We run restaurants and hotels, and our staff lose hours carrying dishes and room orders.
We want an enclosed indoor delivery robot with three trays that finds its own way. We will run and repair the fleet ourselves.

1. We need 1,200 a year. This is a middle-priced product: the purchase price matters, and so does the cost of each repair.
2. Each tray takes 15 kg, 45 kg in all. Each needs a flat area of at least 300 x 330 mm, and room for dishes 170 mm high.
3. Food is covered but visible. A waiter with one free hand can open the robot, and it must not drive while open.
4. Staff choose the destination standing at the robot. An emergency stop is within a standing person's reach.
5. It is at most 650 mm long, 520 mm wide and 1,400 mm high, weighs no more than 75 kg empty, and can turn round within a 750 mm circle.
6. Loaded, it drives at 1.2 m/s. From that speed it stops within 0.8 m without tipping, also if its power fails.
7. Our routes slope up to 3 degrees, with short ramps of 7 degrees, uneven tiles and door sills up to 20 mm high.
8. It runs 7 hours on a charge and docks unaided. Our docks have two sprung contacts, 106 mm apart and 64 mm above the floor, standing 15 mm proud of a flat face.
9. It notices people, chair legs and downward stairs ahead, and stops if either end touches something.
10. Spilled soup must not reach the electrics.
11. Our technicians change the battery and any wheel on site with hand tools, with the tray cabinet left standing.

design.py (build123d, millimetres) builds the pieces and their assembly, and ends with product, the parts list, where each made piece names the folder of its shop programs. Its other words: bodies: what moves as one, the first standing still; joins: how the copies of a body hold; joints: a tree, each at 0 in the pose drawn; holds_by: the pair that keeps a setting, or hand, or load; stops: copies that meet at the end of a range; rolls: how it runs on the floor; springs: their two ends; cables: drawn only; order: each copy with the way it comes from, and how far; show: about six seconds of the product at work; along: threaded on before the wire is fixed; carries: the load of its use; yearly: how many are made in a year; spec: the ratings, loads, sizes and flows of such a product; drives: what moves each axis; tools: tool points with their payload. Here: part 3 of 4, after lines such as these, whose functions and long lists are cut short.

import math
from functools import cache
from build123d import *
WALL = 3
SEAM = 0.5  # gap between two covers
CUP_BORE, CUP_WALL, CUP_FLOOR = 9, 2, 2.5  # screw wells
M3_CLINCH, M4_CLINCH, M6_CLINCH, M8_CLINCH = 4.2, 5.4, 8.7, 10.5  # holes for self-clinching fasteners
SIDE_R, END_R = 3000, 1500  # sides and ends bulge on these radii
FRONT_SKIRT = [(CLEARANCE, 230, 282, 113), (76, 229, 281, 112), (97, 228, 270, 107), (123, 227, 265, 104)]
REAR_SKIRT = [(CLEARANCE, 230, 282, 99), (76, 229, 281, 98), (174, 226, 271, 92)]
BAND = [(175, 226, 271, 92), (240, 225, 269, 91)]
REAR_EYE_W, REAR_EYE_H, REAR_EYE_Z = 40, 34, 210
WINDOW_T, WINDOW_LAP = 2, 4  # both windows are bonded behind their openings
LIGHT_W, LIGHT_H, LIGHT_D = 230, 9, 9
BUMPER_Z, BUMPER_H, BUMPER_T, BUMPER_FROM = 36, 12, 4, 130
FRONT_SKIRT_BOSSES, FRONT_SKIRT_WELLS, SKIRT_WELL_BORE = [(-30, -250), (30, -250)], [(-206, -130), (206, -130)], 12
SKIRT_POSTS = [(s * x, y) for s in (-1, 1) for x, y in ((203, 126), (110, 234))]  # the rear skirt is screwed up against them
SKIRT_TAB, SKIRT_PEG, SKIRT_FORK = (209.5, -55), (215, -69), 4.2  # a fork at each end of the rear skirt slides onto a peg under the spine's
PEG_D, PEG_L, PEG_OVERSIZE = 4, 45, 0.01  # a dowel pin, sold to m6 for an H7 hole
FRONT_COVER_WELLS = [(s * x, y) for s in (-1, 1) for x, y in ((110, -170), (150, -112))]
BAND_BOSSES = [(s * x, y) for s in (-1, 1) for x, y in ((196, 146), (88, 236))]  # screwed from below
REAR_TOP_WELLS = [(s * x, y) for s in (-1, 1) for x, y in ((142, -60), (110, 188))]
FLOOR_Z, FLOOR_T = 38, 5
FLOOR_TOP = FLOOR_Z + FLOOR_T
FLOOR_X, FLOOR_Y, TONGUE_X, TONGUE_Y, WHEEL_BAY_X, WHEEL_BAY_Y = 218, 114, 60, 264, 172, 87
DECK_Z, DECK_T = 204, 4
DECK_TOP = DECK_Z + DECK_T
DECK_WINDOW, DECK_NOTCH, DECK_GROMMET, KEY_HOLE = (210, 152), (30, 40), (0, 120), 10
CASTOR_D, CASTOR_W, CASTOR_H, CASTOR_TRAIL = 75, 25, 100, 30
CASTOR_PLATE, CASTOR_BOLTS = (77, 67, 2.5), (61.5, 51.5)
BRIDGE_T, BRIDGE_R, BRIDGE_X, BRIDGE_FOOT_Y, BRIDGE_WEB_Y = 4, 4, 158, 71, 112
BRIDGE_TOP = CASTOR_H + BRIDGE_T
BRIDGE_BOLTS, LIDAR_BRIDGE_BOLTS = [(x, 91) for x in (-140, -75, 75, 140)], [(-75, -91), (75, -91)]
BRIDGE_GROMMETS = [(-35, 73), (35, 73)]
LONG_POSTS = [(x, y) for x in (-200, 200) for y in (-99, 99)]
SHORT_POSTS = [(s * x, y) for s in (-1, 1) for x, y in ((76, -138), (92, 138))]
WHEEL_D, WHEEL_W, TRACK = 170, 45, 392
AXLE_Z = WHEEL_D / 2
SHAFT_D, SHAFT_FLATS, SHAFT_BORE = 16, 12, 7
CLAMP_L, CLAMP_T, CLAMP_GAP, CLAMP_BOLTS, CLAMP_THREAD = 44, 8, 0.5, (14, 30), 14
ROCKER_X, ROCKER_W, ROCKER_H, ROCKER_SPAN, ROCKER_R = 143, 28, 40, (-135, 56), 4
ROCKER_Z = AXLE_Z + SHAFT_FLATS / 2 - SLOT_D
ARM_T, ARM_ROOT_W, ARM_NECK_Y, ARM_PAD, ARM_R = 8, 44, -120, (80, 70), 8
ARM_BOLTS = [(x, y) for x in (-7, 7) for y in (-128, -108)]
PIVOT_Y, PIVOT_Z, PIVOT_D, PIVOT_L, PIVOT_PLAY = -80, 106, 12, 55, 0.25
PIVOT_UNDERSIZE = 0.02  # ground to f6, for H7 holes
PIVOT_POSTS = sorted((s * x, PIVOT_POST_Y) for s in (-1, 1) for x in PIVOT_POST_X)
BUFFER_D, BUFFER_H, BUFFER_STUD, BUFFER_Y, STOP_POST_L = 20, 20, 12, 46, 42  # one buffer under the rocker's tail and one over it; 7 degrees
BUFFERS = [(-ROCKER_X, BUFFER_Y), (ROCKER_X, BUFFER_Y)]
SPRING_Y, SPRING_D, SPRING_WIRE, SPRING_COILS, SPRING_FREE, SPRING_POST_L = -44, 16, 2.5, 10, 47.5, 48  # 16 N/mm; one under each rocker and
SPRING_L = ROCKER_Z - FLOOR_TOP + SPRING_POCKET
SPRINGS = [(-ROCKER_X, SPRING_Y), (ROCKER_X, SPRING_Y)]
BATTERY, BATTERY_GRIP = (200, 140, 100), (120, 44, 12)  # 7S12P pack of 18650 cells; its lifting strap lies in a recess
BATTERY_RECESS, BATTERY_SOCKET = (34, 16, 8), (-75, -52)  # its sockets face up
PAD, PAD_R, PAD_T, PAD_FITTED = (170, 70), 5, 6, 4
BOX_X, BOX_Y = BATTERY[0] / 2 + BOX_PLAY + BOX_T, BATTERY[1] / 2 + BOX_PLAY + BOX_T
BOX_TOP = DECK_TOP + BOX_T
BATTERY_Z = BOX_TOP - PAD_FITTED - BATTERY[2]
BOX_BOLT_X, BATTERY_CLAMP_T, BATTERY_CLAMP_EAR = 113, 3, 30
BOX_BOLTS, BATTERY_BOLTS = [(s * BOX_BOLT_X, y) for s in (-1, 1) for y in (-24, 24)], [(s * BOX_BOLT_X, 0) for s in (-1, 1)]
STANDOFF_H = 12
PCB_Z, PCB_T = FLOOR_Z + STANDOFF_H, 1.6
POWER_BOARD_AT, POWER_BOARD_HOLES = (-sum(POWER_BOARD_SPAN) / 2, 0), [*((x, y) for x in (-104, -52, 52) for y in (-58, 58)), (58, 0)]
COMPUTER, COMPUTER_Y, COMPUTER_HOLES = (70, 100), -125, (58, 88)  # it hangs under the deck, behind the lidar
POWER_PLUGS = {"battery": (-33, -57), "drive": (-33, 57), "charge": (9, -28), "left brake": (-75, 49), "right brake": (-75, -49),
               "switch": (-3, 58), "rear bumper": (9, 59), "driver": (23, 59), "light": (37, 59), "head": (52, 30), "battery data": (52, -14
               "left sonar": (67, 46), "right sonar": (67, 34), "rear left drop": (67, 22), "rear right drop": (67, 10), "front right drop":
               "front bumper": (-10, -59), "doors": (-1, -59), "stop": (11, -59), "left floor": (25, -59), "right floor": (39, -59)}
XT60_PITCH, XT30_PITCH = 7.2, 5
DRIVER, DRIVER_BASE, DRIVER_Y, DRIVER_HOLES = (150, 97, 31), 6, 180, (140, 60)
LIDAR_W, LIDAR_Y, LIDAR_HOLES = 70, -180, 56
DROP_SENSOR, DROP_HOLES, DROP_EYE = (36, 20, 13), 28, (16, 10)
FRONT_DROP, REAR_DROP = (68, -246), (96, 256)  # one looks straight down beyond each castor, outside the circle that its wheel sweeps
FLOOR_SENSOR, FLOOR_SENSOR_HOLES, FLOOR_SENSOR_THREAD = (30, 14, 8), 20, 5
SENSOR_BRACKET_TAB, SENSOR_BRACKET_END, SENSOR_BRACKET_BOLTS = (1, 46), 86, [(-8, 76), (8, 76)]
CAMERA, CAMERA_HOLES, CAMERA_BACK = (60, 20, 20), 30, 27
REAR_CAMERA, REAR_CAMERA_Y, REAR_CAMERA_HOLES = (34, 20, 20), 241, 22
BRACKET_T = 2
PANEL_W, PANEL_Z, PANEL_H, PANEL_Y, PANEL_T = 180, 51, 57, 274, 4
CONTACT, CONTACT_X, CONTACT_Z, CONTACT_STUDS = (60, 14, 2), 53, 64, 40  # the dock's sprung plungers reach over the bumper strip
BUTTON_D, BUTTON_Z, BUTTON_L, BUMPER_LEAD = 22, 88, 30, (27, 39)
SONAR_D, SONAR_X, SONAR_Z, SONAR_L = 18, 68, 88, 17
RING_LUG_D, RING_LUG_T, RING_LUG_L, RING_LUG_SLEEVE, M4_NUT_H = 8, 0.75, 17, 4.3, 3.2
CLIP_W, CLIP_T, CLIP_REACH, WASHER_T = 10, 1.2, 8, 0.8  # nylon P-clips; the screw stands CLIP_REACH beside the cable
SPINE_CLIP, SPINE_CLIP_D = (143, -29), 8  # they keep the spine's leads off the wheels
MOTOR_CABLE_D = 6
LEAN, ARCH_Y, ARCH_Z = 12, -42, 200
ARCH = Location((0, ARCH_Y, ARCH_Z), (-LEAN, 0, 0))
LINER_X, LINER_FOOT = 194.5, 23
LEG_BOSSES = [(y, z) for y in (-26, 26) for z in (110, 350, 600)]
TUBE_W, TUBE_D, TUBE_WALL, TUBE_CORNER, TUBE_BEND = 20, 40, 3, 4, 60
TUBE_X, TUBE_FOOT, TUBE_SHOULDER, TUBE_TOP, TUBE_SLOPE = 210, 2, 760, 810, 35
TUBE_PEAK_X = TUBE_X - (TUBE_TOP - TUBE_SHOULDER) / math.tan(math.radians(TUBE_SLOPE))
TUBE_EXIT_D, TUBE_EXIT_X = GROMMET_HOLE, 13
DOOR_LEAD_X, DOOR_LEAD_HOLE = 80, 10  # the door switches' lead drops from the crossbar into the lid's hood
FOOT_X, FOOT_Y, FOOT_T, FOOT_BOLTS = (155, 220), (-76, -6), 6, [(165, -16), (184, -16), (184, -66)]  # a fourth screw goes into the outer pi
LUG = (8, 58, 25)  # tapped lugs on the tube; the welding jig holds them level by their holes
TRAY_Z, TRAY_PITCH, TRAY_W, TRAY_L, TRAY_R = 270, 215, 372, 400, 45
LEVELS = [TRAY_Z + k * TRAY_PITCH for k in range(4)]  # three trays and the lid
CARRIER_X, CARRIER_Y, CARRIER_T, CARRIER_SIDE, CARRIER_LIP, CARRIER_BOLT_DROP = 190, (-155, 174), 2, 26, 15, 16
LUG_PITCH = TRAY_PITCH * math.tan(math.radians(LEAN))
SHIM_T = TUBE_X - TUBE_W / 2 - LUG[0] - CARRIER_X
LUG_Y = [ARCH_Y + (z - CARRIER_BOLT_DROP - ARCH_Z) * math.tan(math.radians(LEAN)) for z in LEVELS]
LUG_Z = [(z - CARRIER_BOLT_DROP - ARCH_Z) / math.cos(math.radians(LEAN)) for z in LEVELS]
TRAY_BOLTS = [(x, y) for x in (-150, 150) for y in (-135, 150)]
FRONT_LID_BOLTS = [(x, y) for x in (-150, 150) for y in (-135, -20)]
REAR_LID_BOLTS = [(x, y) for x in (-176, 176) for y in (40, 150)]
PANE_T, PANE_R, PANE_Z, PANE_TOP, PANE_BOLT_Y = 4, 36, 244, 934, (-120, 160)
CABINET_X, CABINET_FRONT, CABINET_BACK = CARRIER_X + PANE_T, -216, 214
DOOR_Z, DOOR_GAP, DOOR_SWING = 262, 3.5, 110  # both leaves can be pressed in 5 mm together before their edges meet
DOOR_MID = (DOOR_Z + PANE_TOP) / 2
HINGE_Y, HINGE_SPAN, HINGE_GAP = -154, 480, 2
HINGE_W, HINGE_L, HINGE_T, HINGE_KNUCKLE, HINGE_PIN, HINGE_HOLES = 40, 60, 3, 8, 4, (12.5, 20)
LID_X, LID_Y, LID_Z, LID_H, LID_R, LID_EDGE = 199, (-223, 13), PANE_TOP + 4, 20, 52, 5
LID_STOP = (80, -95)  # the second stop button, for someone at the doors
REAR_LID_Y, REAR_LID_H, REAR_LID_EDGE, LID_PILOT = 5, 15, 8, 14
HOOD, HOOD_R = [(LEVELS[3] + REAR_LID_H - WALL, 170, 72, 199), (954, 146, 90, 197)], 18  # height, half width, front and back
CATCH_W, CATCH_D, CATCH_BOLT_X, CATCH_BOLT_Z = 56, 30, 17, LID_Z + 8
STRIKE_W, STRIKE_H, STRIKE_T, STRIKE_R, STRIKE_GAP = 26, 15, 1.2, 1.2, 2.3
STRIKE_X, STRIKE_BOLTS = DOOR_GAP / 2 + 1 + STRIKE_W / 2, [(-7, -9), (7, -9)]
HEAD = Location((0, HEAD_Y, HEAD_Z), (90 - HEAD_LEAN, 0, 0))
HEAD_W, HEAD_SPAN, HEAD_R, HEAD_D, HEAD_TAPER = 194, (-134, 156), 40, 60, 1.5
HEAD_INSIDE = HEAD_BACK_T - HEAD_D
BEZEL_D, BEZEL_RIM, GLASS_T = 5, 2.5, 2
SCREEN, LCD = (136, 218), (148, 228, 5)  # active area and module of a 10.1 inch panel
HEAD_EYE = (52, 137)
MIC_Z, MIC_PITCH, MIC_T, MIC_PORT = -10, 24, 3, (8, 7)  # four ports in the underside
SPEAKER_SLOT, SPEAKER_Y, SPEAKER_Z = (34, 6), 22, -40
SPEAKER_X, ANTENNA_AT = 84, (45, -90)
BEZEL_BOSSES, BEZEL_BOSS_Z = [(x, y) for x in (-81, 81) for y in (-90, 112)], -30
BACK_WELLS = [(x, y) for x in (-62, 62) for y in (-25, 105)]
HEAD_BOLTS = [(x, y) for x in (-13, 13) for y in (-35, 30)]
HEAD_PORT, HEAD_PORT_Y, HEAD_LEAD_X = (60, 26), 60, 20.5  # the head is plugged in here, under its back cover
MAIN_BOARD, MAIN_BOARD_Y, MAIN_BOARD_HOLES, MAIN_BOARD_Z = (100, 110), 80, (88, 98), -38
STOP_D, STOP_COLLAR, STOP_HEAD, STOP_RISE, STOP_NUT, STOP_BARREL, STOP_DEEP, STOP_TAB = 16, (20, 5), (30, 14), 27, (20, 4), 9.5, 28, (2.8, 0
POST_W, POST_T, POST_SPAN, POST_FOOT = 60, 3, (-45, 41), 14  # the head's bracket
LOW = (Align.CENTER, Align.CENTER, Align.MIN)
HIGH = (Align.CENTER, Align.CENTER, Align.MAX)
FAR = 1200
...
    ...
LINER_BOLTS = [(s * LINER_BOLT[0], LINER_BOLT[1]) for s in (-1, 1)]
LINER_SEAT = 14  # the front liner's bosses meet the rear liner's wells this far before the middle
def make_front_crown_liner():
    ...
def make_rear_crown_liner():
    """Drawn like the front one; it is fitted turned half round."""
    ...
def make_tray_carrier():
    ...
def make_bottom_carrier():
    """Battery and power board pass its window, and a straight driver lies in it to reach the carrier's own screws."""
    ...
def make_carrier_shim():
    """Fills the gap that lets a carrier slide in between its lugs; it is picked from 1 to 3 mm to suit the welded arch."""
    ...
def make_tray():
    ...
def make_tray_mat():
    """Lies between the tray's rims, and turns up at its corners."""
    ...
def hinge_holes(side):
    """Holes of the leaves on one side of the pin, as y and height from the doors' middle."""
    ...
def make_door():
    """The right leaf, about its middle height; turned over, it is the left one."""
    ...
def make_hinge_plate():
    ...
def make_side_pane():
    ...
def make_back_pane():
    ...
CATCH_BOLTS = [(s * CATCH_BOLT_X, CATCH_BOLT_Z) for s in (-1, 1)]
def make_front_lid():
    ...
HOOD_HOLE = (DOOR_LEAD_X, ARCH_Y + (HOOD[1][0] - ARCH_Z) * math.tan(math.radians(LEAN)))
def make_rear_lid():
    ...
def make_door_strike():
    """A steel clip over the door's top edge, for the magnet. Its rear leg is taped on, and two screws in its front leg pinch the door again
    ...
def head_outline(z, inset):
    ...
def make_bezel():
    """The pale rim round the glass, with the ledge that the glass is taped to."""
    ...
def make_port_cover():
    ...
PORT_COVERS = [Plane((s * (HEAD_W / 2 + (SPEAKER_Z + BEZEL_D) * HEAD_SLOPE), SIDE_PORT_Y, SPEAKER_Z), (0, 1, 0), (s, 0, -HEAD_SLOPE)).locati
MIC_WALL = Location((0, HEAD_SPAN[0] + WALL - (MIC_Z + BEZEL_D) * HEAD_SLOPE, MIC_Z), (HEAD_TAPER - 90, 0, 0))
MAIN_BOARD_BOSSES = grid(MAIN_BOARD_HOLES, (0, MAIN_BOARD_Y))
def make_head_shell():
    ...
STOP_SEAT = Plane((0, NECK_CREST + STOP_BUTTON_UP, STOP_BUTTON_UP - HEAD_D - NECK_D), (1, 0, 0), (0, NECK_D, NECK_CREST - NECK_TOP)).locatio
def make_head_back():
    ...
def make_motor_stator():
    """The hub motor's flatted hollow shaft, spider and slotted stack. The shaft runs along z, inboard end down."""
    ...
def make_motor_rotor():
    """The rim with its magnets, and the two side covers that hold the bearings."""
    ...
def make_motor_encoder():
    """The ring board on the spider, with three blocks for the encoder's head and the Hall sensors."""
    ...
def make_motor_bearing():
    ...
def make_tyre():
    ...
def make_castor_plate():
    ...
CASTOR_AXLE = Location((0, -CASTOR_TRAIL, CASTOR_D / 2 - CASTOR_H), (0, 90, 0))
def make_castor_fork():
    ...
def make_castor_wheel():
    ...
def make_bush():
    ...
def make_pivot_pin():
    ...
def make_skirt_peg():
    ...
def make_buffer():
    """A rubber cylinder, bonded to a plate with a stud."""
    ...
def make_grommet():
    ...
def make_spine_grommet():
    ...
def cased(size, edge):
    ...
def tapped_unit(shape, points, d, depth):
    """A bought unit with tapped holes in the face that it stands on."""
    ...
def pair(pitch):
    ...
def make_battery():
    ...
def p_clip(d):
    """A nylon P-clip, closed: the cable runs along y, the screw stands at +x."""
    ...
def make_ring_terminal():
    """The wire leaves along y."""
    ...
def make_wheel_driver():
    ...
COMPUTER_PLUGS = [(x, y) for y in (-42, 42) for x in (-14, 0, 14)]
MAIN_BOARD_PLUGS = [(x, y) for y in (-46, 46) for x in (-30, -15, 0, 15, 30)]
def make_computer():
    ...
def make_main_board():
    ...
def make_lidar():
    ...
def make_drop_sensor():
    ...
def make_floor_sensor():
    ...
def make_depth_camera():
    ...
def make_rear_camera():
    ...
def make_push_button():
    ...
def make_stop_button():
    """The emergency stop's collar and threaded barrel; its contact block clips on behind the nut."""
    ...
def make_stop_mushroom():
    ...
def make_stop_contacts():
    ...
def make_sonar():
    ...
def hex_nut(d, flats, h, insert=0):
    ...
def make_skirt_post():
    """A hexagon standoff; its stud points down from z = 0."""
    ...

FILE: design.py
def rim_strip(rows, out, inner, z, h, room):
    """A strip that follows a cover's outline, from inner to out of its skin."""
    def level(height):
        (z0, *low), (z1, *high) = rows[:2]
        return (height, *(a + (b - a) * (height - z0) / (z1 - z0) for a, b in zip(low, high)))
    with BuildPart() as part:
        add(hull([level(z), level(z + h)], -out))
        add(hull([level(z), level(z + h)], -inner, 1, 1), mode=Mode.SUBTRACT)
        add(room, mode=Mode.INTERSECT)
    return part.part


def make_front_bumper():
    return rim_strip(FRONT_SKIRT, BUMPER_T, 0.05, BUMPER_Z, BUMPER_H, block(y=(-FAR, -BUMPER_FROM)))


def make_rear_bumper():
    return rim_strip(REAR_SKIRT, BUMPER_T, 0.05, BUMPER_Z, BUMPER_H, block(y=(BUMPER_FROM, FAR)))


def make_light_bar():
    return rim_strip(BAND, 0, -LIGHT_D, REAR_SKIRT[-1][0], LIGHT_H, block((-LIGHT_W / 2, LIGHT_W / 2), (0, FAR)))


def hinge_leaf(side, knuckles):
    """A leaf of a 60 x 40 stop hinge: its back on z = 0, the pin along y."""
    pitch, axis = HINGE_L / 3, Location((0, 0, HINGE_KNUCKLE / 2), (-90, 0, 0))
    with BuildPart() as leaf:
        with BuildSketch():
            with Locations((side * (HINGE_W + HINGE_KNUCKLE + 0.4) / 4, 0)):
                RectangleRounded((HINGE_W - HINGE_KNUCKLE - 0.4) / 2, HINGE_L, 0.5)
            with Locations(*((side * HINGE_KNUCKLE / 3, k * pitch) for k in knuckles)):
                Rectangle(2 * HINGE_KNUCKLE / 3, pitch - 0.2)
            drilled([(side * HINGE_HOLES[0], s * HINGE_HOLES[1]) for s in (-1, 1)], 3.3)
        extrude(amount=HINGE_T)
        add([axis * bore((0, 0), (k - 0.5) * pitch + 0.05, (k + 0.5) * pitch - 0.05, HINGE_KNUCKLE) for k in knuckles])
        if side < 0:  # heels on the outer knuckles stop the other leaf
            add([block((-7, 1), (k * pitch - 5, k * pitch + 5), (HINGE_T, 12)) - axis * Rot(0, 0, -DOOR_SWING) * block(y=(HINGE_KNUCKLE / 2 - HINGE_T, FAR)) for k in knuckles])
        add(axis * bore((0, 0), -HINGE_L / 2, HINGE_L / 2, HINGE_PIN + 0.06 * (side > 0)), mode=Mode.SUBTRACT if side > 0 else Mode.ADD)
    return leaf.part


def make_fixed_leaf():
    return hinge_leaf(-1, (-1, 1))


def make_moving_leaf():
    return hinge_leaf(1, (0,))


CATCH_AT = Plane((0, LID_Y[0] + WALL + 0.3, CATCH_BOLT_Z), (-1, 0, 0), (0, 1, 0)).location


def make_catch():
    """A double push-to-open magnetic catch, with a switch behind each magnet. It stands on the face that the lid's rim is screwed to; y is up."""
    step = CABINET_FRONT + PANE_T + STRIKE_T - CATCH_AT.position.Y
    with BuildPart() as catch:
        add([block((-CATCH_W / 2, CATCH_W / 2), (-7, 7), (0, step + CATCH_D)), block((-CATCH_W / 2, CATCH_W / 2), (-25, -7), (step, step + CATCH_D))])
    return tapped_unit(catch.part, pair(2 * CATCH_BOLT_X), 3, 8)


def make_cover_glass():
    # the glass's clear middle is left open in its black border
    with BuildPart() as glass:
        extrude(head_outline(0, BEZEL_RIM + 0.4), -GLASS_T)
        with BuildSketch():
            Rectangle(*SCREEN)
            with Locations(HEAD_EYE):
                Circle(3)
        extrude(amount=-GLASS_T, mode=Mode.SUBTRACT)
    return glass.part


def make_display():
    with BuildPart() as display:
        with BuildSketch(Plane.XY.offset(-GLASS_T)):
            Rectangle(*LCD[:2])
        extrude(amount=-LCD[2])
    return display.part


def make_face_camera():
    with BuildPart() as camera:
        Box(20, 16, 4, align=HIGH)
        Cylinder(4, BEZEL_D - GLASS_T - 0.2, align=LOW)
        Cylinder(2.8, BEZEL_D - 0.3, align=LOW)
    return camera.part


def make_microphones():
    return cased((4 * MIC_PITCH, 9, MIC_T), 2)


def make_speaker():
    return cased((10, 40, 24), 3)


def make_antenna():
    return cased((12, 50, 0.6), 1)


# ================================================================ standard fasteners
SCREW_HEADS = {"ISO7380": {3: (5.7, 1.65), 4: (7.6, 2.2), 6: (10.5, 3.3), 8: (14, 4.4)}, "ISO4762": {4: (7, 4), 5: (8.5, 5), 6: (10, 6)}, "ISO10642": {4: (9, 2.48)}, "TAPPING": {2.9: (5.5, 2.4), 3.5: (6.6, 2.9), 4.2: (8, 3.5)}}


@cache
def screw(name):
    standard, size = name.split()
    d, length = (float(v) for v in size.lstrip("M").split("x"))
    across, high = SCREW_HEADS[standard][d]
    tip, point = (0.1 * d, 0.8 * d) if standard == "TAPPING" else (0.4 * d, 0.1 * d)
    with BuildPart() as part:
        with BuildSketch(Plane.XZ):
            with BuildLine():
                shank = [(0, -length), (tip, -length), (d / 2, point - length)]
                if standard == "ISO10642":
                    Polyline(*shank, (d / 2, -high), (across / 2, 0), (0, 0), close=True)
                elif standard == "ISO4762":
                    Polyline(*shank, (d / 2, 0), (across / 2, 0), (across / 2, high), (0, high), close=True)
                else:
                    rim = high * (0.5 if standard == "TAPPING" else 0.15)
                    Polyline((0.3 * across, high), (0, high), *shank, (d / 2, 0), (across / 2, 0), (across / 2, rim))
                    RadiusArc((across / 2, rim), (0.3 * across, high), -0.5 * across)
            make_face()
        revolve(axis=Axis.Z)
        with BuildSketch(Plane.XY.offset(0 if standard == "ISO10642" else high)):
            if standard == "TAPPING":
                Rectangle(d, d / 4)
                Rectangle(d / 4, d)
            else:
                RegularPolygon(d / 3, 6, major_radius=False)
        extrude(amount=-0.6 * high, mode=Mode.SUBTRACT)
    return part.part


def set_screw(d, length):
    with BuildPart() as part:
        Cylinder(d / 2, length, align=HIGH)
        chamfer(part.edges().group_by(Axis.Z)[0], d / 6)
        with BuildSketch():
            RegularPolygon(d / 4, 6, major_radius=False)
        extrude(amount=-d / 2, mode=Mode.SUBTRACT)
    return part.part


@cache
def clinch_nut(d):
    shank, body, high = {4: (M4_CLINCH, 7.9, 2), 6: (M6_CLINCH, 11, 4), 8: (M8_CLINCH, 12.7, 5.5)}[d]
    with BuildPart() as nut:
        Cylinder(body / 2, high, align=LOW)
        Cylinder(shank / 2, 0.9, align=HIGH)
        Hole(d / 2)
    return nut.part


# ================================================================ where things stand
UP, DOWN, FORE, AFT = (0, 0, 1), (0, 0, -1), (0, -1, 0), (0, 1, 0)
SIDES = (-1, 1)
HALF_TURN = Rot(0, 0, 180)
ALONG_LEG = tuple((ARCH * Pos(0, 0, 1)).position - ARCH.position)
BEHIND_ARCH = tuple((ARCH * Pos(0, 1, 0)).position - ARCH.position)

OUT_OF_SCREEN = tuple((HEAD * Pos(0, 0, 1)).position - HEAD.position)
UP_THE_SCREEN = tuple((HEAD * Pos(0, 1, 0)).position - HEAD.position)
OUT_OF_EYE = tuple(FACET.z_dir)


def back_from(way):
    return tuple(-v for v in way)


def facing(point, way):
    return Plane(point, z_dir=way).location


def standing(points, z, way=UP, on=Location()):
    return [on * facing((*p, z), way) for p in points]


def sideways(side, x, points, inward=False):
    return [facing((side * x, *p), (-side if inward else side, 0, 0)) for p in points]


WHEELS = [Plane((s * TRACK / 2, 0, AXLE_Z), DOWN, (s, 0, 0)).location for s in SIDES]
HINGES = [Plane((s * CABINET_X, HINGE_Y, DOOR_MID + k * HINGE_SPAN / 2), FORE, (s, 0, 0)).location for s in SIDES for k in (-1, 1)]
HINGE_BOLTS = {s: [(y, DOOR_MID + z) for leaf in (1, -1) for y, z in hinge_holes(leaf)] for s in SIDES}  # four in the pane, then four in the door
HINGE_PLATES = [Plane((s * CARRIER_X, HINGE_Y + leaf * HINGE_HOLES[0], DOOR_MID + k * HINGE_SPAN / 2), FORE, (-s, 0, 0)).location for s in SIDES for leaf in (1, -1) for k in (-1, 1)]
COMPUTER_AT = Plane((0, COMPUTER_Y, DECK_TOP - STANDOFF_H), AFT, DOWN).location
SPRING_SEATS = [(*p, z) for z in (FLOOR_TOP, DECK_Z - SPRING_POST_L - SPRING_L) for p in SPRINGS]
PANE_BOLTS = [(y, z - CARRIER_BOLT_DROP) for y in PANE_BOLT_Y for z in LEVELS]
CASTOR_SCREWS = [p for c in CASTORS for p in grid(CASTOR_BOLTS, c)]
CLAMP_Z = AXLE_Z - SHAFT_FLATS / 2 - CLAMP_T
PANEL_OUT = PANEL * Pos(0, 0, PANEL_T)
STOP_BUTTON = HEAD * STOP_SEAT
STOP_BUTTONS = [STOP_BUTTON, Pos(*LID_STOP, LID_Z + LID_H)]
OUT_OF_STOP = tuple(Plane(STOP_BUTTON).z_dir)
TRAILING = [Pos(*c, CASTOR_H) * HALF_TURN for c in CASTORS]
STRIKES = [Pos(s * STRIKE_X, CABINET_FRONT + PANE_T / 2, PANE_TOP) for s in SIDES]
SET_SCREW_L, STRIKE_SCREW_L = 12, 4
BAND_LEAN = math.degrees(math.atan2(BAND[0][2] - BAND[1][2], BAND[1][0] - BAND[0][0]))
REAR_EYE_Y = BAND[0][2] - (REAR_EYE_Z - BAND[0][0]) * math.tan(math.radians(BAND_LEAN)) - WALL - (REAR_EYE_W / 2 + WINDOW_LAP) ** 2 / (2 * END_R)
LUG_STUDS = STUDS[1:3]

# Every machine screw that has no locking nut carries a pre-applied locking patch.
SCREWS = {  # name: standard, places
    "Post screw": ("ISO7380 M6x16", standing([*LONG_POSTS, *PIVOT_POST_SCREWS], FLOOR_Z, DOWN) + standing(SHORT_POSTS, CASTOR_H, DOWN)
                   + standing([*BUFFERS, *SPRINGS, *LONG_POSTS, *(p for p in PIVOT_POST_SCREWS if p not in FOOT_POST_SCREWS), *SHORT_POSTS], DECK_TOP)),
    "Spring screw": ("ISO4762 M6x8", standing(SPRINGS, FLOOR_TOP) + standing(SPRINGS, DECK_Z - SPRING_POST_L, DOWN)),
    "Bridge screw": ("ISO7380 M6x16", standing(LIDAR_BRIDGE_BOLTS + BRIDGE_BOLTS, FLOOR_Z, DOWN)),
    "Castor screw": ("ISO7380 M8x12", standing(CASTOR_SCREWS, CASTOR_H - CASTOR_PLATE[2], DOWN)),
    "Arm screw": ("ISO4762 M5x20", standing([(s * ROCKER_X + x, y) for s in SIDES for x, y in ARM_BOLTS], CASTOR_H + ARM_T)),
    "Clamp screw": ("ISO4762 M5x20", standing([p for s in SIDES for p in grid(CLAMP_BOLTS, (s * ROCKER_X, 0))], CLAMP_Z, DOWN)),
    "Floor screw": ("ISO7380 M4x6", standing(FLOOR_SCREWS, FLOOR_TOP + BRACKET_T)),
    "Box screw": ("ISO7380 M4x6", standing(BOX_BOLTS, BOX_TOP)),
    "Battery screw": ("ISO7380 M4x10", standing(BATTERY_BOLTS, BOX_TOP + BATTERY_CLAMP_T)),
    "Clip screw": ("ISO7380 M4x8", standing(CLIP_SCREWS, DECK_Z - 2 * CLIP_T - WASHER_T, DOWN)),
    "Board screw": ("ISO7380 M3x6", standing(POWER_STANDOFFS, PCB_Z + PCB_T) + standing(grid(COMPUTER_HOLES), PCB_T, UP, COMPUTER_AT)),
    "Driver screw": ("ISO7380 M4x10", standing(DRIVER_SCREWS, CASTOR_H, DOWN)),
    "Lidar screw": ("ISO7380 M3x8", standing(LIDAR_SCREWS, CASTOR_H, DOWN)),
    "Drop sensor screw": ("ISO7380 M3x8", standing(DROP_SCREWS, CASTOR_H, DOWN)),
    "Floor sensor screw": ("ISO7380 M3x6", [p for eye in FLOOR_EYES for p in standing(pair(FLOOR_SENSOR_HOLES), BRACKET_T, UP, eye * SENSOR_SEAT)]),
    "Depth camera screw": ("ISO7380 M3x6", standing(pair(CAMERA_HOLES), -CAMERA_BACK - BRACKET_T, DOWN, EYE)),
    "Camera bracket screw": ("ISO7380 M4x6", standing(CAMERA_BRACKET_BOLTS + SENSOR_BRACKET_SCREWS, DECK_Z - BRACKET_T, DOWN)),
    "Rear camera screw": ("ISO7380 M3x8", standing(REAR_CAMERA_SCREWS, DECK_Z, DOWN)),
    "Panel screw": ("ISO7380 M4x10", standing(PANEL_BOLTS, 0, UP, PANEL_OUT)),
    "Foot screw": ("ISO7380 M6x20", standing(FOOT_NUTS + FOOT_POST_SCREWS, DECK_TOP + FOOT_T)),
    "Front skirt screw": ("TAPPING 4.2x16", standing(FRONT_SKIRT_BOSSES, CASTOR_H, DOWN)),
    "Rear skirt screw": ("ISO7380 M4x8", standing(SKIRT_POSTS, REAR_SKIRT[-1][0] - WALL, DOWN)),
    "Band screw": ("TAPPING 4.2x16", standing(BAND_BOSSES, DECK_Z, DOWN)),
    "Cover screw": ("ISO7380 M4x8", standing([*FRONT_COVER_WELLS, *REAR_TOP_WELLS], DECK_TOP + CUP_FLOOR) + standing(FRONT_SKIRT_WELLS, FLOOR_TOP + CUP_FLOOR)),
    "Leg screw": ("TAPPING 3.5x25", [ARCH * p for s in SIDES for p in sideways(s, LINER_X, LEG_BOSSES, True)]),
    "Crown screw": ("TAPPING 4.2x16", standing(CROWN_BOLTS, TUBE_TOP + TUBE_W / 2, DOWN, ARCH)),
    "Crown liner screw": ("TAPPING 4.2x13", standing(LINER_BOLTS, LINER_SEAT - CUP_FLOOR, DOWN, ARCH * FRONTAL)),
    "Carrier screw": ("ISO7380 M6x12", [p for y, z in zip(LUG_Y, LEVELS) for s in SIDES for p in sideways(s, CARRIER_X - CARRIER_T, [(y + k * LUG_PITCH / 2, z - CARRIER_BOLT_DROP) for k in (-1, 1)], True)]),
    "Tray screw": ("ISO10642 M4x8", [p for z in LEVELS[:3] for p in standing(TRAY_BOLTS, z + WALL)]),
    "Front lid screw": ("TAPPING 4.2x38", standing(FRONT_LID_BOLTS, LEVELS[3] - CARRIER_T, DOWN)),
    "Rear lid screw": ("TAPPING 4.2x13", standing(REAR_LID_BOLTS, LEVELS[3] - CARRIER_T, DOWN)),
    "Catch screw": ("ISO7380 M3x8", standing(CATCH_BOLTS, -LID_Y[0], UP, FRONTAL)),
    "Strike screw": (f"ISO7380 M3x{STRIKE_SCREW_L}", [p for strike in STRIKES for p in standing(STRIKE_BOLTS, PANE_T / 2 + STRIKE_SCREW_L, UP, strike * FRONTAL)]),
    "Pane screw": ("ISO7380 M4x10", [p for s in SIDES for p in sideways(s, CABINET_X + WASHER_T, PANE_BOLTS)]),
    "Hinge screw": ("ISO7380 M3x10", [p for s in SIDES for p in sideways(s, CABINET_X + HINGE_T, HINGE_BOLTS[s])]),
    "Bezel screw": ("TAPPING 3.5x13", standing(BEZEL_BOSSES, BEZEL_BOSS_Z - CUP_FLOOR, DOWN, HEAD)),
    "Main board screw": ("TAPPING 2.9x9.5", standing(MAIN_BOARD_BOSSES, MAIN_BOARD_Z + PCB_T, UP, HEAD)),
    "Head screw": ("TAPPING 4.2x16", standing(HEAD_BOLTS, -HEAD_D - POST_T, DOWN, HEAD)),
    "Head back screw": ("TAPPING 3.5x13", standing(BACK_WELLS, -HEAD_D - CUP_FLOOR, DOWN, HEAD)),
}


def screws(name):
    standard, places = SCREWS[name]
    return [place * screw(standard) for place in places]


def copies(shape, places):
    return [place * shape for place in places]


if __name__ == "__main__":
    assembly = Compound(children=[
        Pos(0, 0, FLOOR_Z) * make_floor_plate(),  # Floor plate-1
        Location() * make_lidar_bridge(),  # Lidar bridge-1
        Location() * make_castor_bridge(),  # Castor bridge-1
        Pos(0, 0, DECK_Z) * make_deck(),  # Deck-1
        *copies(make_long_post(), standing(LONG_POSTS, FLOOR_TOP)),  # Long post
        *copies(make_short_post(), standing(SHORT_POSTS, BRIDGE_TOP)),  # Short post
        *copies(make_castor_plate(), TRAILING),  # Castor plate
        *copies(make_castor_fork(), TRAILING),  # Castor fork
        *copies(make_castor_wheel(), [castor * CASTOR_AXLE for castor in TRAILING]),  # Castor wheel
        *copies(make_pivot_post(), [Pos(*p, FLOOR_TOP) for p in PIVOT_POSTS]),  # Pivot post
        *copies(make_pivot_pin(), [Pos(s * ROCKER_X, PIVOT_Y, PIVOT_Z) * ACROSS for s in SIDES]),  # Pivot pin
        *copies(set_screw(6, SET_SCREW_L), [facing((x, PIVOT_Y - (PIVOT_D - PIVOT_UNDERSIZE) / 2 - SET_SCREW_L, PIVOT_Z), FORE) for x, y in PIVOT_POSTS]),  # Pivot screw
        *copies(make_rocker(), [Pos(s * ROCKER_X, 0, ROCKER_Z) for s in SIDES]),  # Rocker
        *copies(make_bush(), [facing((s * ROCKER_X + k * ROCKER_W / 2, PIVOT_Y, PIVOT_Z), (k, 0, 0)) for s in SIDES for k in SIDES]),  # Bush
        *copies(make_castor_arm(), [Location((s * ROCKER_X, 0, CASTOR_H + ARM_T / 2), (0, 90 - 90 * s, 0)) for s in SIDES]),  # Castor arm
        *copies(make_clamp_plate(), [Pos(s * ROCKER_X, 0, CLAMP_Z) for s in SIDES]),  # Clamp plate
        *copies(make_stop_post(), standing(BUFFERS, DECK_Z, DOWN)),  # Stop post
        *copies(make_spring_post(), standing(SPRINGS, DECK_Z, DOWN)),  # Spring post
        *copies(make_rocker_spring(), [Pos(*p) for p in SPRING_SEATS]),  # Rocker spring
        *copies(make_buffer(), standing(BUFFERS, ROCKER_Z, DOWN) + standing(BUFFERS, DECK_Z - STOP_POST_L, DOWN)),  # Buffer
        *copies(make_motor_stator(), WHEELS),  # Motor stator
        *copies(make_motor_bearing(), [w * Pos(0, 0, z) for w in WHEELS for z in (-19, 9)]),  # Motor bearing
        *copies(make_motor_encoder(), [w * Pos(0, 0, 2) for w in WHEELS]),  # Motor encoder
        *copies(make_motor_rotor(), WHEELS),  # Motor rotor
        *copies(make_tyre(), WHEELS),  # Tyre
        Pos(0, 0, BATTERY_Z) * make_battery(),  # Battery-1
        Pos(0, 0, BOX_TOP - PAD_T) * make_battery_pad(),  # Battery pad-1
        Pos(0, 0, BOX_TOP) * make_battery_clamp(),  # Battery clamp-1
        Location() * make_battery_box(),  # Battery box-1
        Pos(*POWER_BOARD_AT, PCB_Z) * make_power_board(),  # Power board-1
        COMPUTER_AT * make_computer(),  # Navigation computer-1
        Pos(0, DRIVER_Y, BRIDGE_TOP) * make_wheel_driver(),  # Wheel driver-1
        Pos(0, LIDAR_Y, BRIDGE_TOP) * make_lidar(),  # Lidar-1
        *copies(make_drop_sensor(), [Pos(*p, BRIDGE_TOP) for p in DROPS]),  # Drop sensor
        *copies(make_sensor_bracket(), FLOOR_EYES),  # Sensor bracket
        *copies(make_floor_sensor(), [eye * SENSOR_SEAT * Rot(0, 180, 0) for eye in FLOOR_EYES]),  # Floor sensor
        Location() * make_camera_bracket(),  # Camera bracket-1
        EYE * Pos(0, 0, -CAMERA_BACK) * make_depth_camera(),  # Depth camera-1
        Pos(0, REAR_CAMERA_Y, DECK_TOP) * make_rear_camera(),  # Rear camera-1
        Location() * make_panel_bracket(),  # Panel bracket-1
        PANEL * make_service_panel(),  # Service panel-1
        *copies(make_charging_contact(), [PANEL_OUT * Pos(s * CONTACT_X, CONTACT_Z) for s in SIDES]),  # Charging contact
        PANEL_OUT * Pos(0, BUTTON_Z) * make_push_button(),  # Power button-1
        *copies(make_stop_button(), STOP_BUTTONS),  # Stop button
        *copies(make_stop_mushroom(), STOP_BUTTONS),  # Stop mushroom
        *copies(make_stop_contacts(), STOP_BUTTONS),  # Stop contacts
        *copies(ring(STOP_NUT[0], STOP_D, STOP_NUT[1]), [button * Pos(0, 0, -WALL - STOP_NUT[1]) for button in STOP_BUTTONS]),  # Stop nut
        PANEL * Pos(0, BUTTON_Z, -3) * hex_nut(BUTTON_D, 25, 3),  # Button nut-1
        *copies(make_sonar(), [PANEL_OUT * Pos(*p) for p in SONARS]),  # Sonar
        *copies(hex_nut(SONAR_D, 22, 3), [PANEL * Pos(*p, -3) for p in SONARS]),  # Sonar nut
        *copies(make_grommet(), [turn * facing((x, BRIDGE_WEB_Y, z), FORE) for turn in (HALF_TURN, Location()) for x, z in BRIDGE_GROMMETS] + standing([DECK_GROMMET], DECK_TOP)),  # Grommet
        *copies(make_spine_grommet(), standing(pair(2 * TUBE_EXIT_X), TUBE_TOP + TUBE_W / 2, UP, ARCH) + standing([(DOOR_LEAD_X, 0)], TUBE_TOP - TUBE_W / 2, DOWN, ARCH)),  # Spine grommet
        *copies(make_skirt_post(), standing(SKIRT_POSTS, DECK_Z, DOWN)),  # Skirt post
        Location() * make_front_skirt(),  # Front skirt-1
        Location() * make_rear_skirt(),  # Rear skirt-1
        Location() * make_front_cover(),  # Front cover-1
        EYE * Pos(0, WALL, -WALL - WINDOW_T) * make_front_window(),  # Front window-1
        Location() * make_band(),  # Band-1
        Location((0, REAR_EYE_Y, REAR_EYE_Z), (90 + BAND_LEAN, 0, 0)) * make_rear_window(),  # Rear window-1
        Location() * make_rear_top(),  # Rear top-1
        Pos(0, 0, TRAY_Z - SEAM) * make_service_lid(),  # Service lid-1
        Location() * make_front_bumper(),  # Front bumper strip-1
        Location() * make_rear_bumper(),  # Rear bumper strip-1
        Location() * make_light_bar(),  # Light bar-1
        ARCH * make_spine_tube(),  # Spine tube-1
        *copies(make_spine_foot(), [Location((0, 0, DECK_TOP + FOOT_T / 2), (0, turn, 0)) for turn in (180, 0)]),  # Spine foot
        *copies(make_skirt_peg(), [Pos(s * SKIRT_PEG[0], SKIRT_PEG[1], DECK_TOP + FOOT_T - PEG_L) for s in SIDES]),  # Skirt peg
        *copies(make_tray_lug(), [ARCH * Pos(s * (CARRIER_X + SHIM_T + LUG[0] / 2), 0, z) for z in LUG_Z for s in SIDES]),  # Tray lug
        *copies(make_crown_tab(), [ARCH * Pos(x, 0, TUBE_TOP + TUBE_W / 2) for x, y in CROWN_BOLTS]),  # Crown tab
        HEAD * make_head_bracket(),  # Head bracket-1
        *copies(make_leg_liner(), [ARCH * HALF_TURN, ARCH]),  # Leg liner
        ARCH * make_left_leg_cover(),  # Left leg cover-1
        ARCH * make_right_leg_cover(),  # Right leg cover-1
        ARCH * make_crown(),  # Crown-1
        ARCH * make_front_crown_liner(),  # Front crown liner-1
        ARCH * HALF_TURN * make_rear_crown_liner(),  # Rear crown liner-1
        Pos(0, 0, TRAY_Z) * make_bottom_carrier(),  # Bottom carrier-1
        *copies(make_tray_carrier(), [Pos(0, 0, z) for z in LEVELS[1:]]),  # Tray carrier
        *copies(make_carrier_shim(), [Pos(s * (CARRIER_X + SHIM_T / 2), y, z - CARRIER_BOLT_DROP) * ACROSS for y, z in zip(LUG_Y, LEVELS) for s in SIDES]),  # Carrier shim
        *copies(make_tray(), [Pos(0, 0, z) for z in LEVELS[:3]]),  # Tray
        *copies(make_tray_mat(), [Pos(0, 0, z + WALL) for z in LEVELS[:3]]),  # Tray mat
        Location() * make_front_lid(),  # Front lid-1
        Location() * make_rear_lid(),  # Rear lid-1
        CATCH_AT * make_catch(),  # Door catch-1
        *copies(make_side_pane(), [Pos(x, 0, 0) * ACROSS for x in (-CABINET_X, CARRIER_X)]),  # Side pane
        Location() * make_back_pane(),  # Back pane-1
        *copies(make_door(), [Location((0, 0, DOOR_MID), (0, turn, 0)) for turn in (180, 0)]),  # Door
        *copies(make_door_strike(), STRIKES),  # Door strike
        *copies(make_fixed_leaf(), HINGES),  # Hinge fixed leaf
        *copies(make_moving_leaf(), HINGES),  # Hinge moving leaf
        *copies(make_hinge_plate(), HINGE_PLATES),  # Hinge plate
        HEAD * make_head_shell(),  # Head shell-1
        HEAD * make_bezel(),  # Bezel-1
        HEAD * make_head_back(),  # Head back-1
        *copies(make_port_cover(), [HEAD * place for place in PORT_COVERS]),  # Port cover
        HEAD * make_cover_glass(),  # Cover glass-1
        HEAD * make_display(),  # Display-1
        HEAD * Pos(0, MAIN_BOARD_Y, MAIN_BOARD_Z) * make_main_board(),  # Main board-1
        HEAD * Pos(*HEAD_EYE, -BEZEL_D) * make_face_camera(),  # Face camera-1
        HEAD * MIC_WALL * make_microphones(),  # Microphones-1
        *copies(make_speaker(), [HEAD * Pos(s * SPEAKER_X, SPEAKER_Y, HEAD_INSIDE) for s in SIDES]),  # Speaker
        *copies(make_antenna(), [HEAD * Pos(s * ANTENNA_AT[0], ANTENNA_AT[1], HEAD_INSIDE) for s in SIDES]),  # Antenna
        CLIPS[0][0] * p_clip(CLIPS[0][1]),  # Left spine clip-1
        CLIPS[1][0] * p_clip(CLIPS[1][1]),  # Right spine clip-1
        *copies(p_clip(MOTOR_CABLE_D), [place for place, d in CLIPS[2:]]),  # Motor cable clip
        *copies(make_ring_terminal(), [Plane((-x, PANEL_Y - M4_NUT_H, z), (1, 0, 0), FORE).location for x, z in LUG_STUDS]),  # Ring terminal
        *copies(clinch_nut(6), standing(LIDAR_BRIDGE_BOLTS + BRIDGE_BOLTS, FLOOR_TOP + BRIDGE_T) + standing(FOOT_NUTS, DECK_Z, DOWN)),  # Chassis nut
        *copies(clinch_nut(4), standing(PANEL_BOLTS, -BRACKET_T, DOWN, PANEL)),  # Panel nut
        *copies(clinch_nut(4), [p for z in LEVELS[:3] for p in standing(TRAY_BOLTS, z - CARRIER_T, DOWN)]),  # Tray nut
        *copies(clinch_nut(4), [p for s in SIDES for p in sideways(s, CARRIER_X - CARRIER_T, PANE_BOLTS, True)]),  # Pane nut
        *copies(ring(M3_CLINCH, 3, STANDOFF_H), standing(POWER_STANDOFFS, FLOOR_Z) + standing(COMPUTER_STANDOFFS, DECK_TOP, DOWN)),  # Standoff
        *copies(bore((0, 0), 0, 16, 4), standing(STUDS, CONTACT[2], DOWN, PANEL_OUT)),  # Contact stud
        *copies(hex_nut(4, 7, M4_NUT_H), standing(STUDS, 0, DOWN, PANEL)),  # Contact nut
        *copies(hex_nut(4, 7, M4_NUT_H, 1.8), standing(LUG_STUDS, -M4_NUT_H - RING_LUG_T, DOWN, PANEL)),  # Terminal nut
        *copies(clinch_nut(8), standing(REAR_CASTOR_SCREWS, BRIDGE_TOP)),  # Castor nut
        *copies(ring(9, 4.3, WASHER_T), standing(CLIP_SCREWS, DECK_Z - 2 * CLIP_T, DOWN)),  # Clip washer
        *copies(ring(9, 4.3, WASHER_T), [p for s in SIDES for p in sideways(s, CABINET_X, PANE_BOLTS)]),  # Pane washer
        *screws("Post screw"),  # Post screw
        *screws("Spring screw"),  # Spring screw
        *screws("Bridge screw"),  # Bridge screw
        *screws("Castor screw"),  # Castor screw
        *screws("Arm screw"),  # Arm screw
        *screws("Clamp screw"),  # Clamp screw
        *screws("Floor screw"),  # Floor screw
        *screws("Box screw"),  # Box screw
        *screws("Battery screw"),  # Battery screw
        *screws("Clip screw"),  # Clip screw
        *screws("Board screw"),  # Board screw
        *screws("Driver screw"),  # Driver screw
        *screws("Lidar screw"),  # Lidar screw
        *screws("Drop sensor screw"),  # Drop sensor screw
        *screws("Floor sensor screw"),  # Floor sensor screw
        *screws("Depth camera screw"),  # Depth camera screw
        *screws("Camera bracket screw"),  # Camera bracket screw
        *screws("Rear camera screw"),  # Rear camera screw
        *screws("Panel screw"),  # Panel screw
        *screws("Foot screw"),  # Foot screw
        *screws("Front skirt screw"),  # Front skirt screw
        *screws("Rear skirt screw"),  # Rear skirt screw
        *screws("Band screw"),  # Band screw
        *screws("Cover screw"),  # Cover screw
        *screws("Leg screw"),  # Leg screw
        *screws("Crown screw"),  # Crown screw
        *screws("Crown liner screw"),  # Crown liner screw
        *screws("Carrier screw"),  # Carrier screw
        *screws("Tray screw"),  # Tray screw
        *screws("Front lid screw"),  # Front lid screw
        *screws("Rear lid screw"),  # Rear lid screw
        *screws("Catch screw"),  # Catch screw
        *screws("Strike screw"),  # Strike screw
        *screws("Pane screw"),  # Pane screw
        *screws("Hinge screw"),  # Hinge screw
        *screws("Bezel screw"),  # Bezel screw
        *screws("Main board screw"),  # Main board screw
        *screws("Head screw"),  # Head screw
        *screws("Head back screw"),  # Head back screw
    ])


# ================================================================ product
def named(piece, *numbers):
    return [f"{piece}-{n}" for n in numbers]


def run(piece, first, last):
    return named(piece, *range(first, last + 1))


def put(pieces, way=None, travel=30):
    return {"put": [pieces] if isinstance(pieces, str) else pieces, **({"from": list(way), "travel": travel} if way else {})}


def drive_in(name, *numbers):
    """Steps that drive the screws of one name, or some of them, each along its own axis."""
    standard, places = SCREWS[name]
    ways = {}
    for n in numbers or range(1, len(places) + 1):
        ways.setdefault(tuple(round(v, 5) + 0.0 for v in Plane(places[n - 1]).z_dir), []).append(f"{name}-{n}")
    return [put(names, way, float(standard.split("x")[-1]) + 2) for way, names in ways.items()]


def carrier_screws(level):
    """The bottom carrier's screws are handed in through its window, the others' from below."""
    way_in = [[0, 0, -45], [0, -450, 0]] if level else [[0, 0, 100], [0, -450, 0]]
    return [put(run("Carrier shim", 2 * level + 1, 2 * level + 2), FORE, 330)] + [{"put": run("Carrier screw", 4 * level + 2 * k + 1, 4 * level + 2 * k + 2), "path": [[-115 * s, 0, 0], *way_in]} for k, s in enumerate(SIDES)]


def group(name, *steps):
    return {"group": name, "steps": list(steps)}


def made(folder, material, finish, **more):
    return {"folder": folder, "material": material, "finish": finish, **more}


def bought(name, finish, grams, material="ABS", **more):
    return {"bought": name, "finish": finish, "grams": grams, "material": material, **more}


def panel_thread(d, male):
    return [{"male": male, "d": d, "pitch": 1, "from": [0, 0, 0], "to": [0, 0, -16 if male else 3]}]

def lead(d, finish, *corners, end="frame"):
    """A cable along straight runs between corners, bent at each on 3.5 diameters. Its last bend rides on the body end."""
    points = [Vector(c) for c in corners]
    ways = [(b - a).normalized() for a, b in zip(points, points[1:])]
    marks = [(points[0], ways[0])]
    for point, before, after in zip(points[1:], ways, ways[1:]):
        reach = 3.5 * d * math.tan(math.radians(before.get_angle(after)) / 2)
        marks += [(point - before * reach, before), (point + after * reach, after)]
    marks.append((points[-1], ways[-1]))
    return {"d": d, "finish": finish, "through": [[end if k >= len(marks) - 3 else "frame", list(p), list(w)] for k, (p, w) in enumerate(marks)]}


def at(frame, *point):
    return tuple((frame * Pos(*point)).position)


WHITE, BLACK, GREY = "#f1eee8 plastic", "#141414 plastic", "#45423f plastic"
STEEL, COATED = "mild steel S235", "black paint"
HUB_MOTOR = "brushless hub motor 24 V 200 W, 170 mm tyre, Hall sensors and 1024-line encoder, 6 N m rated, 18 N m peak"
CASTOR = "robot castor, ball-bearing swivel, polyurethane wheel 75 mm, 100 high, 75 kg"
HINGE = "stop hinge 60 x 40 x 3, die-cast zinc, black, opens 110 degrees, 10 kg a pair"
TOUCH_SCREEN = "touch display 10.1 inch 1280 x 800, bonded to its cover glass"
PUSH_BUTTON = "power switch, latching button with M22 barrel, 24 V 5 A"
STOP_UNIT = "emergency stop, red 30 mm mushroom on an M16 barrel, latching, twist release, two positive-opening NC contacts, 24 V 1 A, IP65 front"
SONAR = "ultrasonic range sensor M18, 5 V"
HANDS = (("left", 0, -1), ("right", 1, 1))
ENDS = (("front", -1), ("rear", 1))
CORNERS = ("front left", "rear left", "front right", "rear right")
CARRIERS = ["Bottom carrier-1", *run("Tray carrier", 1, 3)]

# Cable runs
RED, DARK, SIGNAL, DATA = "red rubber", "black rubber", "grey rubber", "blue rubber"
BOARD_TOP, DRIVER_TOP = PCB_Z + PCB_T, BRIDGE_TOP + DRIVER[2] + 4
HEAD_PLUG_Y, HEAD_PLUG_TOP = MAIN_BOARD_Y + MAIN_BOARD_PLUGS[0][1], MAIN_BOARD_Z + PCB_T + 8


def from_board(plug, z, dx=0):
    """Up from a plug of the power board to the height z."""
    x, y = POWER_BOARD_AT[0] + POWER_PLUGS[plug][0] + dx, POWER_BOARD_AT[1] + POWER_PLUGS[plug][1]
    return (x, y, BOARD_TOP), (x, y, z)


def from_computer(k, z):
    """Down from a plug of the navigation computer to the height z."""
    plug = at(COMPUTER_AT, *COMPUTER_PLUGS[k], PCB_T + 8)
    return plug, (*plug[:2], z)


def through_bridge(end, side, dx, dz):
    """Across the gutter and through a grommet of the front (-1) or rear (1) bridge, dx and dz off its middle."""
    x, z = side * BRIDGE_GROMMETS[1][0] + dx, BRIDGE_GROMMETS[1][1] + dz
    return (x, end * GUTTER_Y, z), (x, end * (BRIDGE_WEB_Y + 22), z)


def up_the_gutter(end, x, low, high):
    return (x, end * GUTTER_Y, low), (x, end * GUTTER_Y, high)


def into_panel(x, z, depth):
    return (x, PANEL_Y + PANEL_T - depth - 25, z), (x, PANEL_Y + PANEL_T - depth, z)


def in_clip(d):
    return DECK_Z - CLIP_T - d / 2


def up_the_spine(side, beside, y):
    """From the lane through a clip, so far beside its middle, over the wheel into a leg's tube, y off its middle, and round into the crossbar."""
    x, lane, z = SPINE_CLIP[0], SPINE_CLIP[1] + beside, in_clip(SPINE_CLIP_D)
    mouth = at(ARCH, side * TUBE_X, y, TUBE_FOOT - 14 + y * math.tan(math.radians(LEAN)))
    inside = [(TUBE_X, TUBE_SHOULDER - 30), (TUBE_X - 20, TUBE_SHOULDER + 15), (TUBE_PEAK_X - 8, TUBE_TOP)]
    clipped = [(side * LANE_X, lane, z), (side * (x + 12), lane, z), (side * (x + 42), lane, mouth[2])]
    return *clipped, mouth, *(at(ARCH, side * across, y, up) for across, up in inside)


def board_to_spine(plug, z, side, beside, y):
    return *from_board(plug, z), (side * LANE_X, SPINE_CLIP[1] + beside, z), *up_the_spine(side, beside, y)


def out_of_crossbar(side, y):
    return (at(ARCH, side * x, y, z) for x, z in ((TUBE_EXIT_X + 35, TUBE_TOP - 3.5), (TUBE_EXIT_X - 1, TUBE_TOP - 3.5), (TUBE_EXIT_X - 1, TUBE_TOP + 35)))


def to_catch():
    """Down from the crossbar through the hood, and along the top carrier under both lids."""
    low, back = LEVELS[3] + 2, CABINET_FRONT + PANE_T + STRIKE_T + CATCH_D
    return (at(ARCH, DOOR_LEAD_X, 3, TUBE_TOP), (*HOOD_HOLE, HOOD[1][0]), (*HOOD_HOLE, low), (DOOR_LEAD_X, LID_Y[1] - 30, low),
            (0, CARRIER_Y[0] + 30, low), (0, back + 20, CATCH_BOLT_Z), (0, back, CATCH_BOLT_Z))


def to_lid_stop():
    """From the head's stop button into the crossbar, and down beside the doors' lead to the button on the lid."""
    x, low, tab = DOOR_LEAD_X - 3, LEVELS[3] + 2, -STOP_DEEP - STOP_TAB[2] / 2
    return (*(at(STOP_BUTTON, 4.5, y, tab) for y in (6.5, 20)), *(at(ARCH, TUBE_EXIT_X - 1, 3, TUBE_TOP + z) for z in (35, -3.5)), at(ARCH, x, 3, TUBE_TOP + 2.5),
            (x, HOOD_HOLE[1], HOOD[1][0]), (x, HOOD_HOLE[1], low), (x, REAR_LID_Y - 5, low), *(at(STOP_BUTTONS[1], -4.5, y, tab) for y in (65, 6.5)))


def into_head(side):
    """Up the inside of the head's bracket, over its top and through the port in the shell's back."""
    x, level = side * HEAD_LEAD_X, -HEAD_D - POST_T - 4
    return (at(HEAD, *p) for p in ((x, 5, level - 3), (x, POST_SPAN[1] - 10, level), (x, HEAD_PORT_Y, level), (x, HEAD_PORT_Y, MAIN_BOARD_Z - 8)))


def in_head(d, *corners):
    return lead(d, SIGNAL, *(at(HEAD, *p) for p in corners))


def battery_lead(d, finish, plug, dx, offset, z):
    """From a plug of the power board up the gutter, through the deck's notch and down into its socket on the battery."""
    x, y, over = BATTERY_SOCKET[0] + offset, BATTERY_SOCKET[1], DECK_TOP + 20
    return lead(d, finish, *from_board(plug, z, dx), *up_the_gutter(-1, x, z, over), *onto((x, y), over, BATTERY_Z + BATTERY[2] - BATTERY_RECESS[2]))


def charge_core(side, finish):
    x, y, top = side * (CONTACT_X - CONTACT_STUDS / 2), PANEL_Y - M4_NUT_H - 1.65, CONTACT_Z + RING_LUG_L
    return lead(3.5, finish, *from_board("charge", 83, side * XT30_PITCH / 2), *through_bridge(1, side, -2.2 * side, -2.2), (x, y - 45, top + 14), (x, y, top + 14), (x, y, top))


def to_driver(d, finish, plug, socket, low, high, dx=0, beside=0):
    x, y = DRIVER_PLUGS[socket][0] + beside, DRIVER_PLUGS[socket][1]
    return lead(d, finish, *from_board(plug, low, dx), *up_the_gutter(1, x, low, high), *onto((x, y), high, DRIVER_TOP))


def drop_lead(name, end, side, x, z):
    """Up the gutter at x, and along the bridge to a drop sensor."""
    (across, y), level = REAR_DROP if end > 0 else FRONT_DROP, BRIDGE_TOP + DROP_SENSOR[2] / 2
    face = y - end * DROP_SENSOR[1] / 2
    way = [(x, abs(y) - 50), (across, abs(y) - 25)] if end < 0 else [(x, SHORT_POSTS[1][1] + 12), (across, SHORT_POSTS[1][1] + 40)]
    return lead(3, SIGNAL, *from_board(name, z), *up_the_gutter(end, side * x, z, level), *((side * a, end * b, level) for a, b in way), (side * across, face, level))


def onto(point, z, top):
    return (*point, z), (*point, top)


CABLES = [
    *(battery_lead(4.5, finish, "battery", s * XT60_PITCH / 2, s * XT60_PITCH / 2 - 5, 90 - 4 * s) for s, finish in ((-1, DARK), (1, RED))),
    battery_lead(3, SIGNAL, "battery data", 0, 9, 80),
    *(to_driver(4.5, finish, "drive", "supply", 90, 174, s * XT60_PITCH / 2, s * XT60_PITCH / 2) for s, finish in ((-1, DARK), (1, RED))),
    to_driver(4, SIGNAL, "driver", "can", 88, 168),
    *(to_driver(5, DARK, f"{hand} brake", hand, 98, 178, beside=-8 * s) for hand, k, s in HANDS),
    *(lead(MOTOR_CABLE_D, DARK, *onto(DRIVER_PLUGS[hand], DRIVER_TOP, in_clip(MOTOR_CABLE_D)), *onto((s * LANE_X, GUTTER_Y), in_clip(MOTOR_CABLE_D), AXLE_Z),
           (s * (LANE_X - 3), 0, AXLE_Z), (s * (ROCKER_X - ROCKER_W / 2), 0, AXLE_Z), end=f"{hand} rocker") for hand, k, s in HANDS),
    charge_core(-1, RED), charge_core(1, DARK),
    lead(4, DARK, *from_board("switch", 80), *through_bridge(1, -1, 2.2, 2.2), *into_panel(0, BUTTON_Z, BUTTON_L)),
    *(lead(3, SIGNAL, *from_board(f"{hand} sonar", 79), *through_bridge(1, s, 2.2 * s, 2.2), (s * (TONGUE_X - 8), DRIVER_Y + 30, SONAR_Z), *into_panel(s * SONAR_X, SONAR_Z, SONAR_L)) for hand, k, s in HANDS),
    *(lead(2.5, SIGNAL, *from_board(f"{name} bumper", 72), *through_bridge(end, -end, -2.2 * end, -2.2), *((-end * x, end * y, z) for x, y, z in way),
           *((-end * BUMPER_LEAD[0], end * y, BUMPER_LEAD[1]) for y in (TONGUE_Y + 10, REAR_SKIRT[0][2] - 0.5)))
      for (name, end), way in zip(ENDS, ([(42, -LIDAR_Y - 28, 68), (42, TONGUE_Y - 10, FLOOR_TOP + 3)], [(BUMPER_LEAD[0], y, FLOOR_TOP + 3) for y in (TONGUE_Y - 30, TONGUE_Y + 1)]))),
    *(drop_lead(f"{name} {hand} drop", end, s, x, 86 - 3 * k) for (name, end), x in zip(ENDS, (54, 80)) for hand, k, s in HANDS),
    *(lead(3, SIGNAL, *from_board(f"{hand} floor", 76), *up_the_gutter(-1, s * 59, 76, 150), (s * 59, LIDAR_Y + 20, 150),
           *(at(FLOOR_EYES[k] * FLOOR_EYE_AIM, 0, y, -1) for y in (SENSOR_BRACKET_TAB[1] + 8, FLOOR_SENSOR[1]))) for hand, k, s in HANDS),
    lead(3, DARK, *from_board("light", 84), *up_the_gutter(1, 62, 84, 165), (62, DRIVER_Y, 165), *((0, y, REAR_SKIRT[-1][0] + LIGHT_H / 2) for y in (DRIVER_Y + 50, BAND[0][2] - LIGHT_D))),
    lead(4, DARK, *from_board("computer", 90), *up_the_gutter(-1, 42, 90, 130), *reversed(from_computer(5, 158))),
    lead(4, DATA, *from_computer(1, 162), *((-20, -BRIDGE_WEB_Y - 12, z) for z in (140, BRIDGE_TOP + 9)), (-20, LIDAR_Y + LIDAR_W / 2, BRIDGE_TOP + 9)),
    lead(4, DATA, *from_computer(0, 164), at(EYE, -CAMERA[0], 0, CAMERA[2] / 2 - CAMERA_BACK), at(EYE, -CAMERA[0] / 2, 0, CAMERA[2] / 2 - CAMERA_BACK)),
    lead(4, DATA, *from_computer(3, 158), *((LANE_X + 4, y, 158) for y in (-BOX_Y - 12, BOX_Y + 9)), *onto(DECK_GROMMET, 188, DECK_TOP + 16), (0, REAR_CAMERA_Y - REAR_CAMERA[1] / 2, DECK_TOP + 16)),
    lead(5, DATA, *from_computer(4, 156), (LANE_X, -BOX_Y - 12, in_clip(SPINE_CLIP_D)), *up_the_spine(1, -1.3, -2), *out_of_crossbar(1, -2), *into_head(1)),
    lead(2.5, SIGNAL, *board_to_spine("doors", 94, 1, 2.6, 3), *to_catch()),
    lead(4.5, RED, *board_to_spine("head", 92, -1, -1.7, -2.4), *out_of_crossbar(-1, -2.4), *into_head(-1)),
    lead(3.5, "yellow rubber", *board_to_spine("stop", 84, -1, 2.2, 2.4), *out_of_crossbar(-1, 2.4), *(at(STOP_BUTTON, -4.5, y, -STOP_DEEP - STOP_TAB[2] / 2) for y in (20, 6.5))),
    lead(2.5, "yellow rubber", *to_lid_stop()),
    in_head(2, *onto((0, MAIN_BOARD_Y + MAIN_BOARD_PLUGS[-1][1]), HEAD_PLUG_TOP, -16), *onto((0, LCD[1] / 2 - 10), -16, -GLASS_T - LCD[2])),
    in_head(2, *onto((MAIN_BOARD_PLUGS[-1][0], MAIN_BOARD_Y + MAIN_BOARD_PLUGS[-1][1]), HEAD_PLUG_TOP, -18), *onto(HEAD_EYE, -18, -BEZEL_D - 4)),
    in_head(2, *onto((0, HEAD_PLUG_Y), HEAD_PLUG_TOP, -17), at(MIC_WALL, 0, 0, 25), at(MIC_WALL, 0, 0, MIC_T)),
    *(in_head(2, (s * 35, HEAD_PLUG_Y + 2, HEAD_PLUG_TOP - 4), (s * (SPEAKER_X - 5), HEAD_PLUG_Y + 2, HEAD_PLUG_TOP - 5)) for s in SIDES),
    *(in_head(1.2, *onto((s * 30, HEAD_PLUG_Y), HEAD_PLUG_TOP, -21), *onto((s * ANTENNA_AT[0], ANTENNA_AT[1] + 20), -21, HEAD_INSIDE + 0.6)) for s in SIDES),
]

product = {
    "name": "Enclosed three-tray delivery robot",
    "yearly": 1200,
    "pieces": {
        "Floor plate": made("floor_plate", STEEL, COATED),
        "Castor bridge": made("castor_bridge", STEEL, COATED),
        "Lidar bridge": made("lidar_bridge", STEEL, COATED),
        "Deck": made("deck", STEEL, COATED),
        "Long post": made("long_post", "free-cutting steel 11SMnPb30", "zinc steel"),
        "Short post": made("short_post", "free-cutting steel 11SMnPb30", "zinc steel"),
        "Stop post": made("stop_post", "free-cutting steel 11SMnPb30", "zinc steel"),
        "Spring post": made("spring_post", "free-cutting steel 11SMnPb30", "zinc steel"),
        "Pivot post": made("pivot_post", STEEL, "zinc steel"),
        "Rocker": made("rocker", "aluminium 6061-T6", "aluminium"),
        "Rocker spring": made("rocker_spring", "spring steel", "zinc steel"),
        "Castor arm": made("castor_arm", STEEL, "zinc steel"),
        "Clamp plate": made("clamp_plate", STEEL, "zinc steel"),
        "Battery pad": made("battery_pad", "foam", "black foam"),
        "Battery box": made("battery_box", "aluminium 5052-H32", "aluminium"),
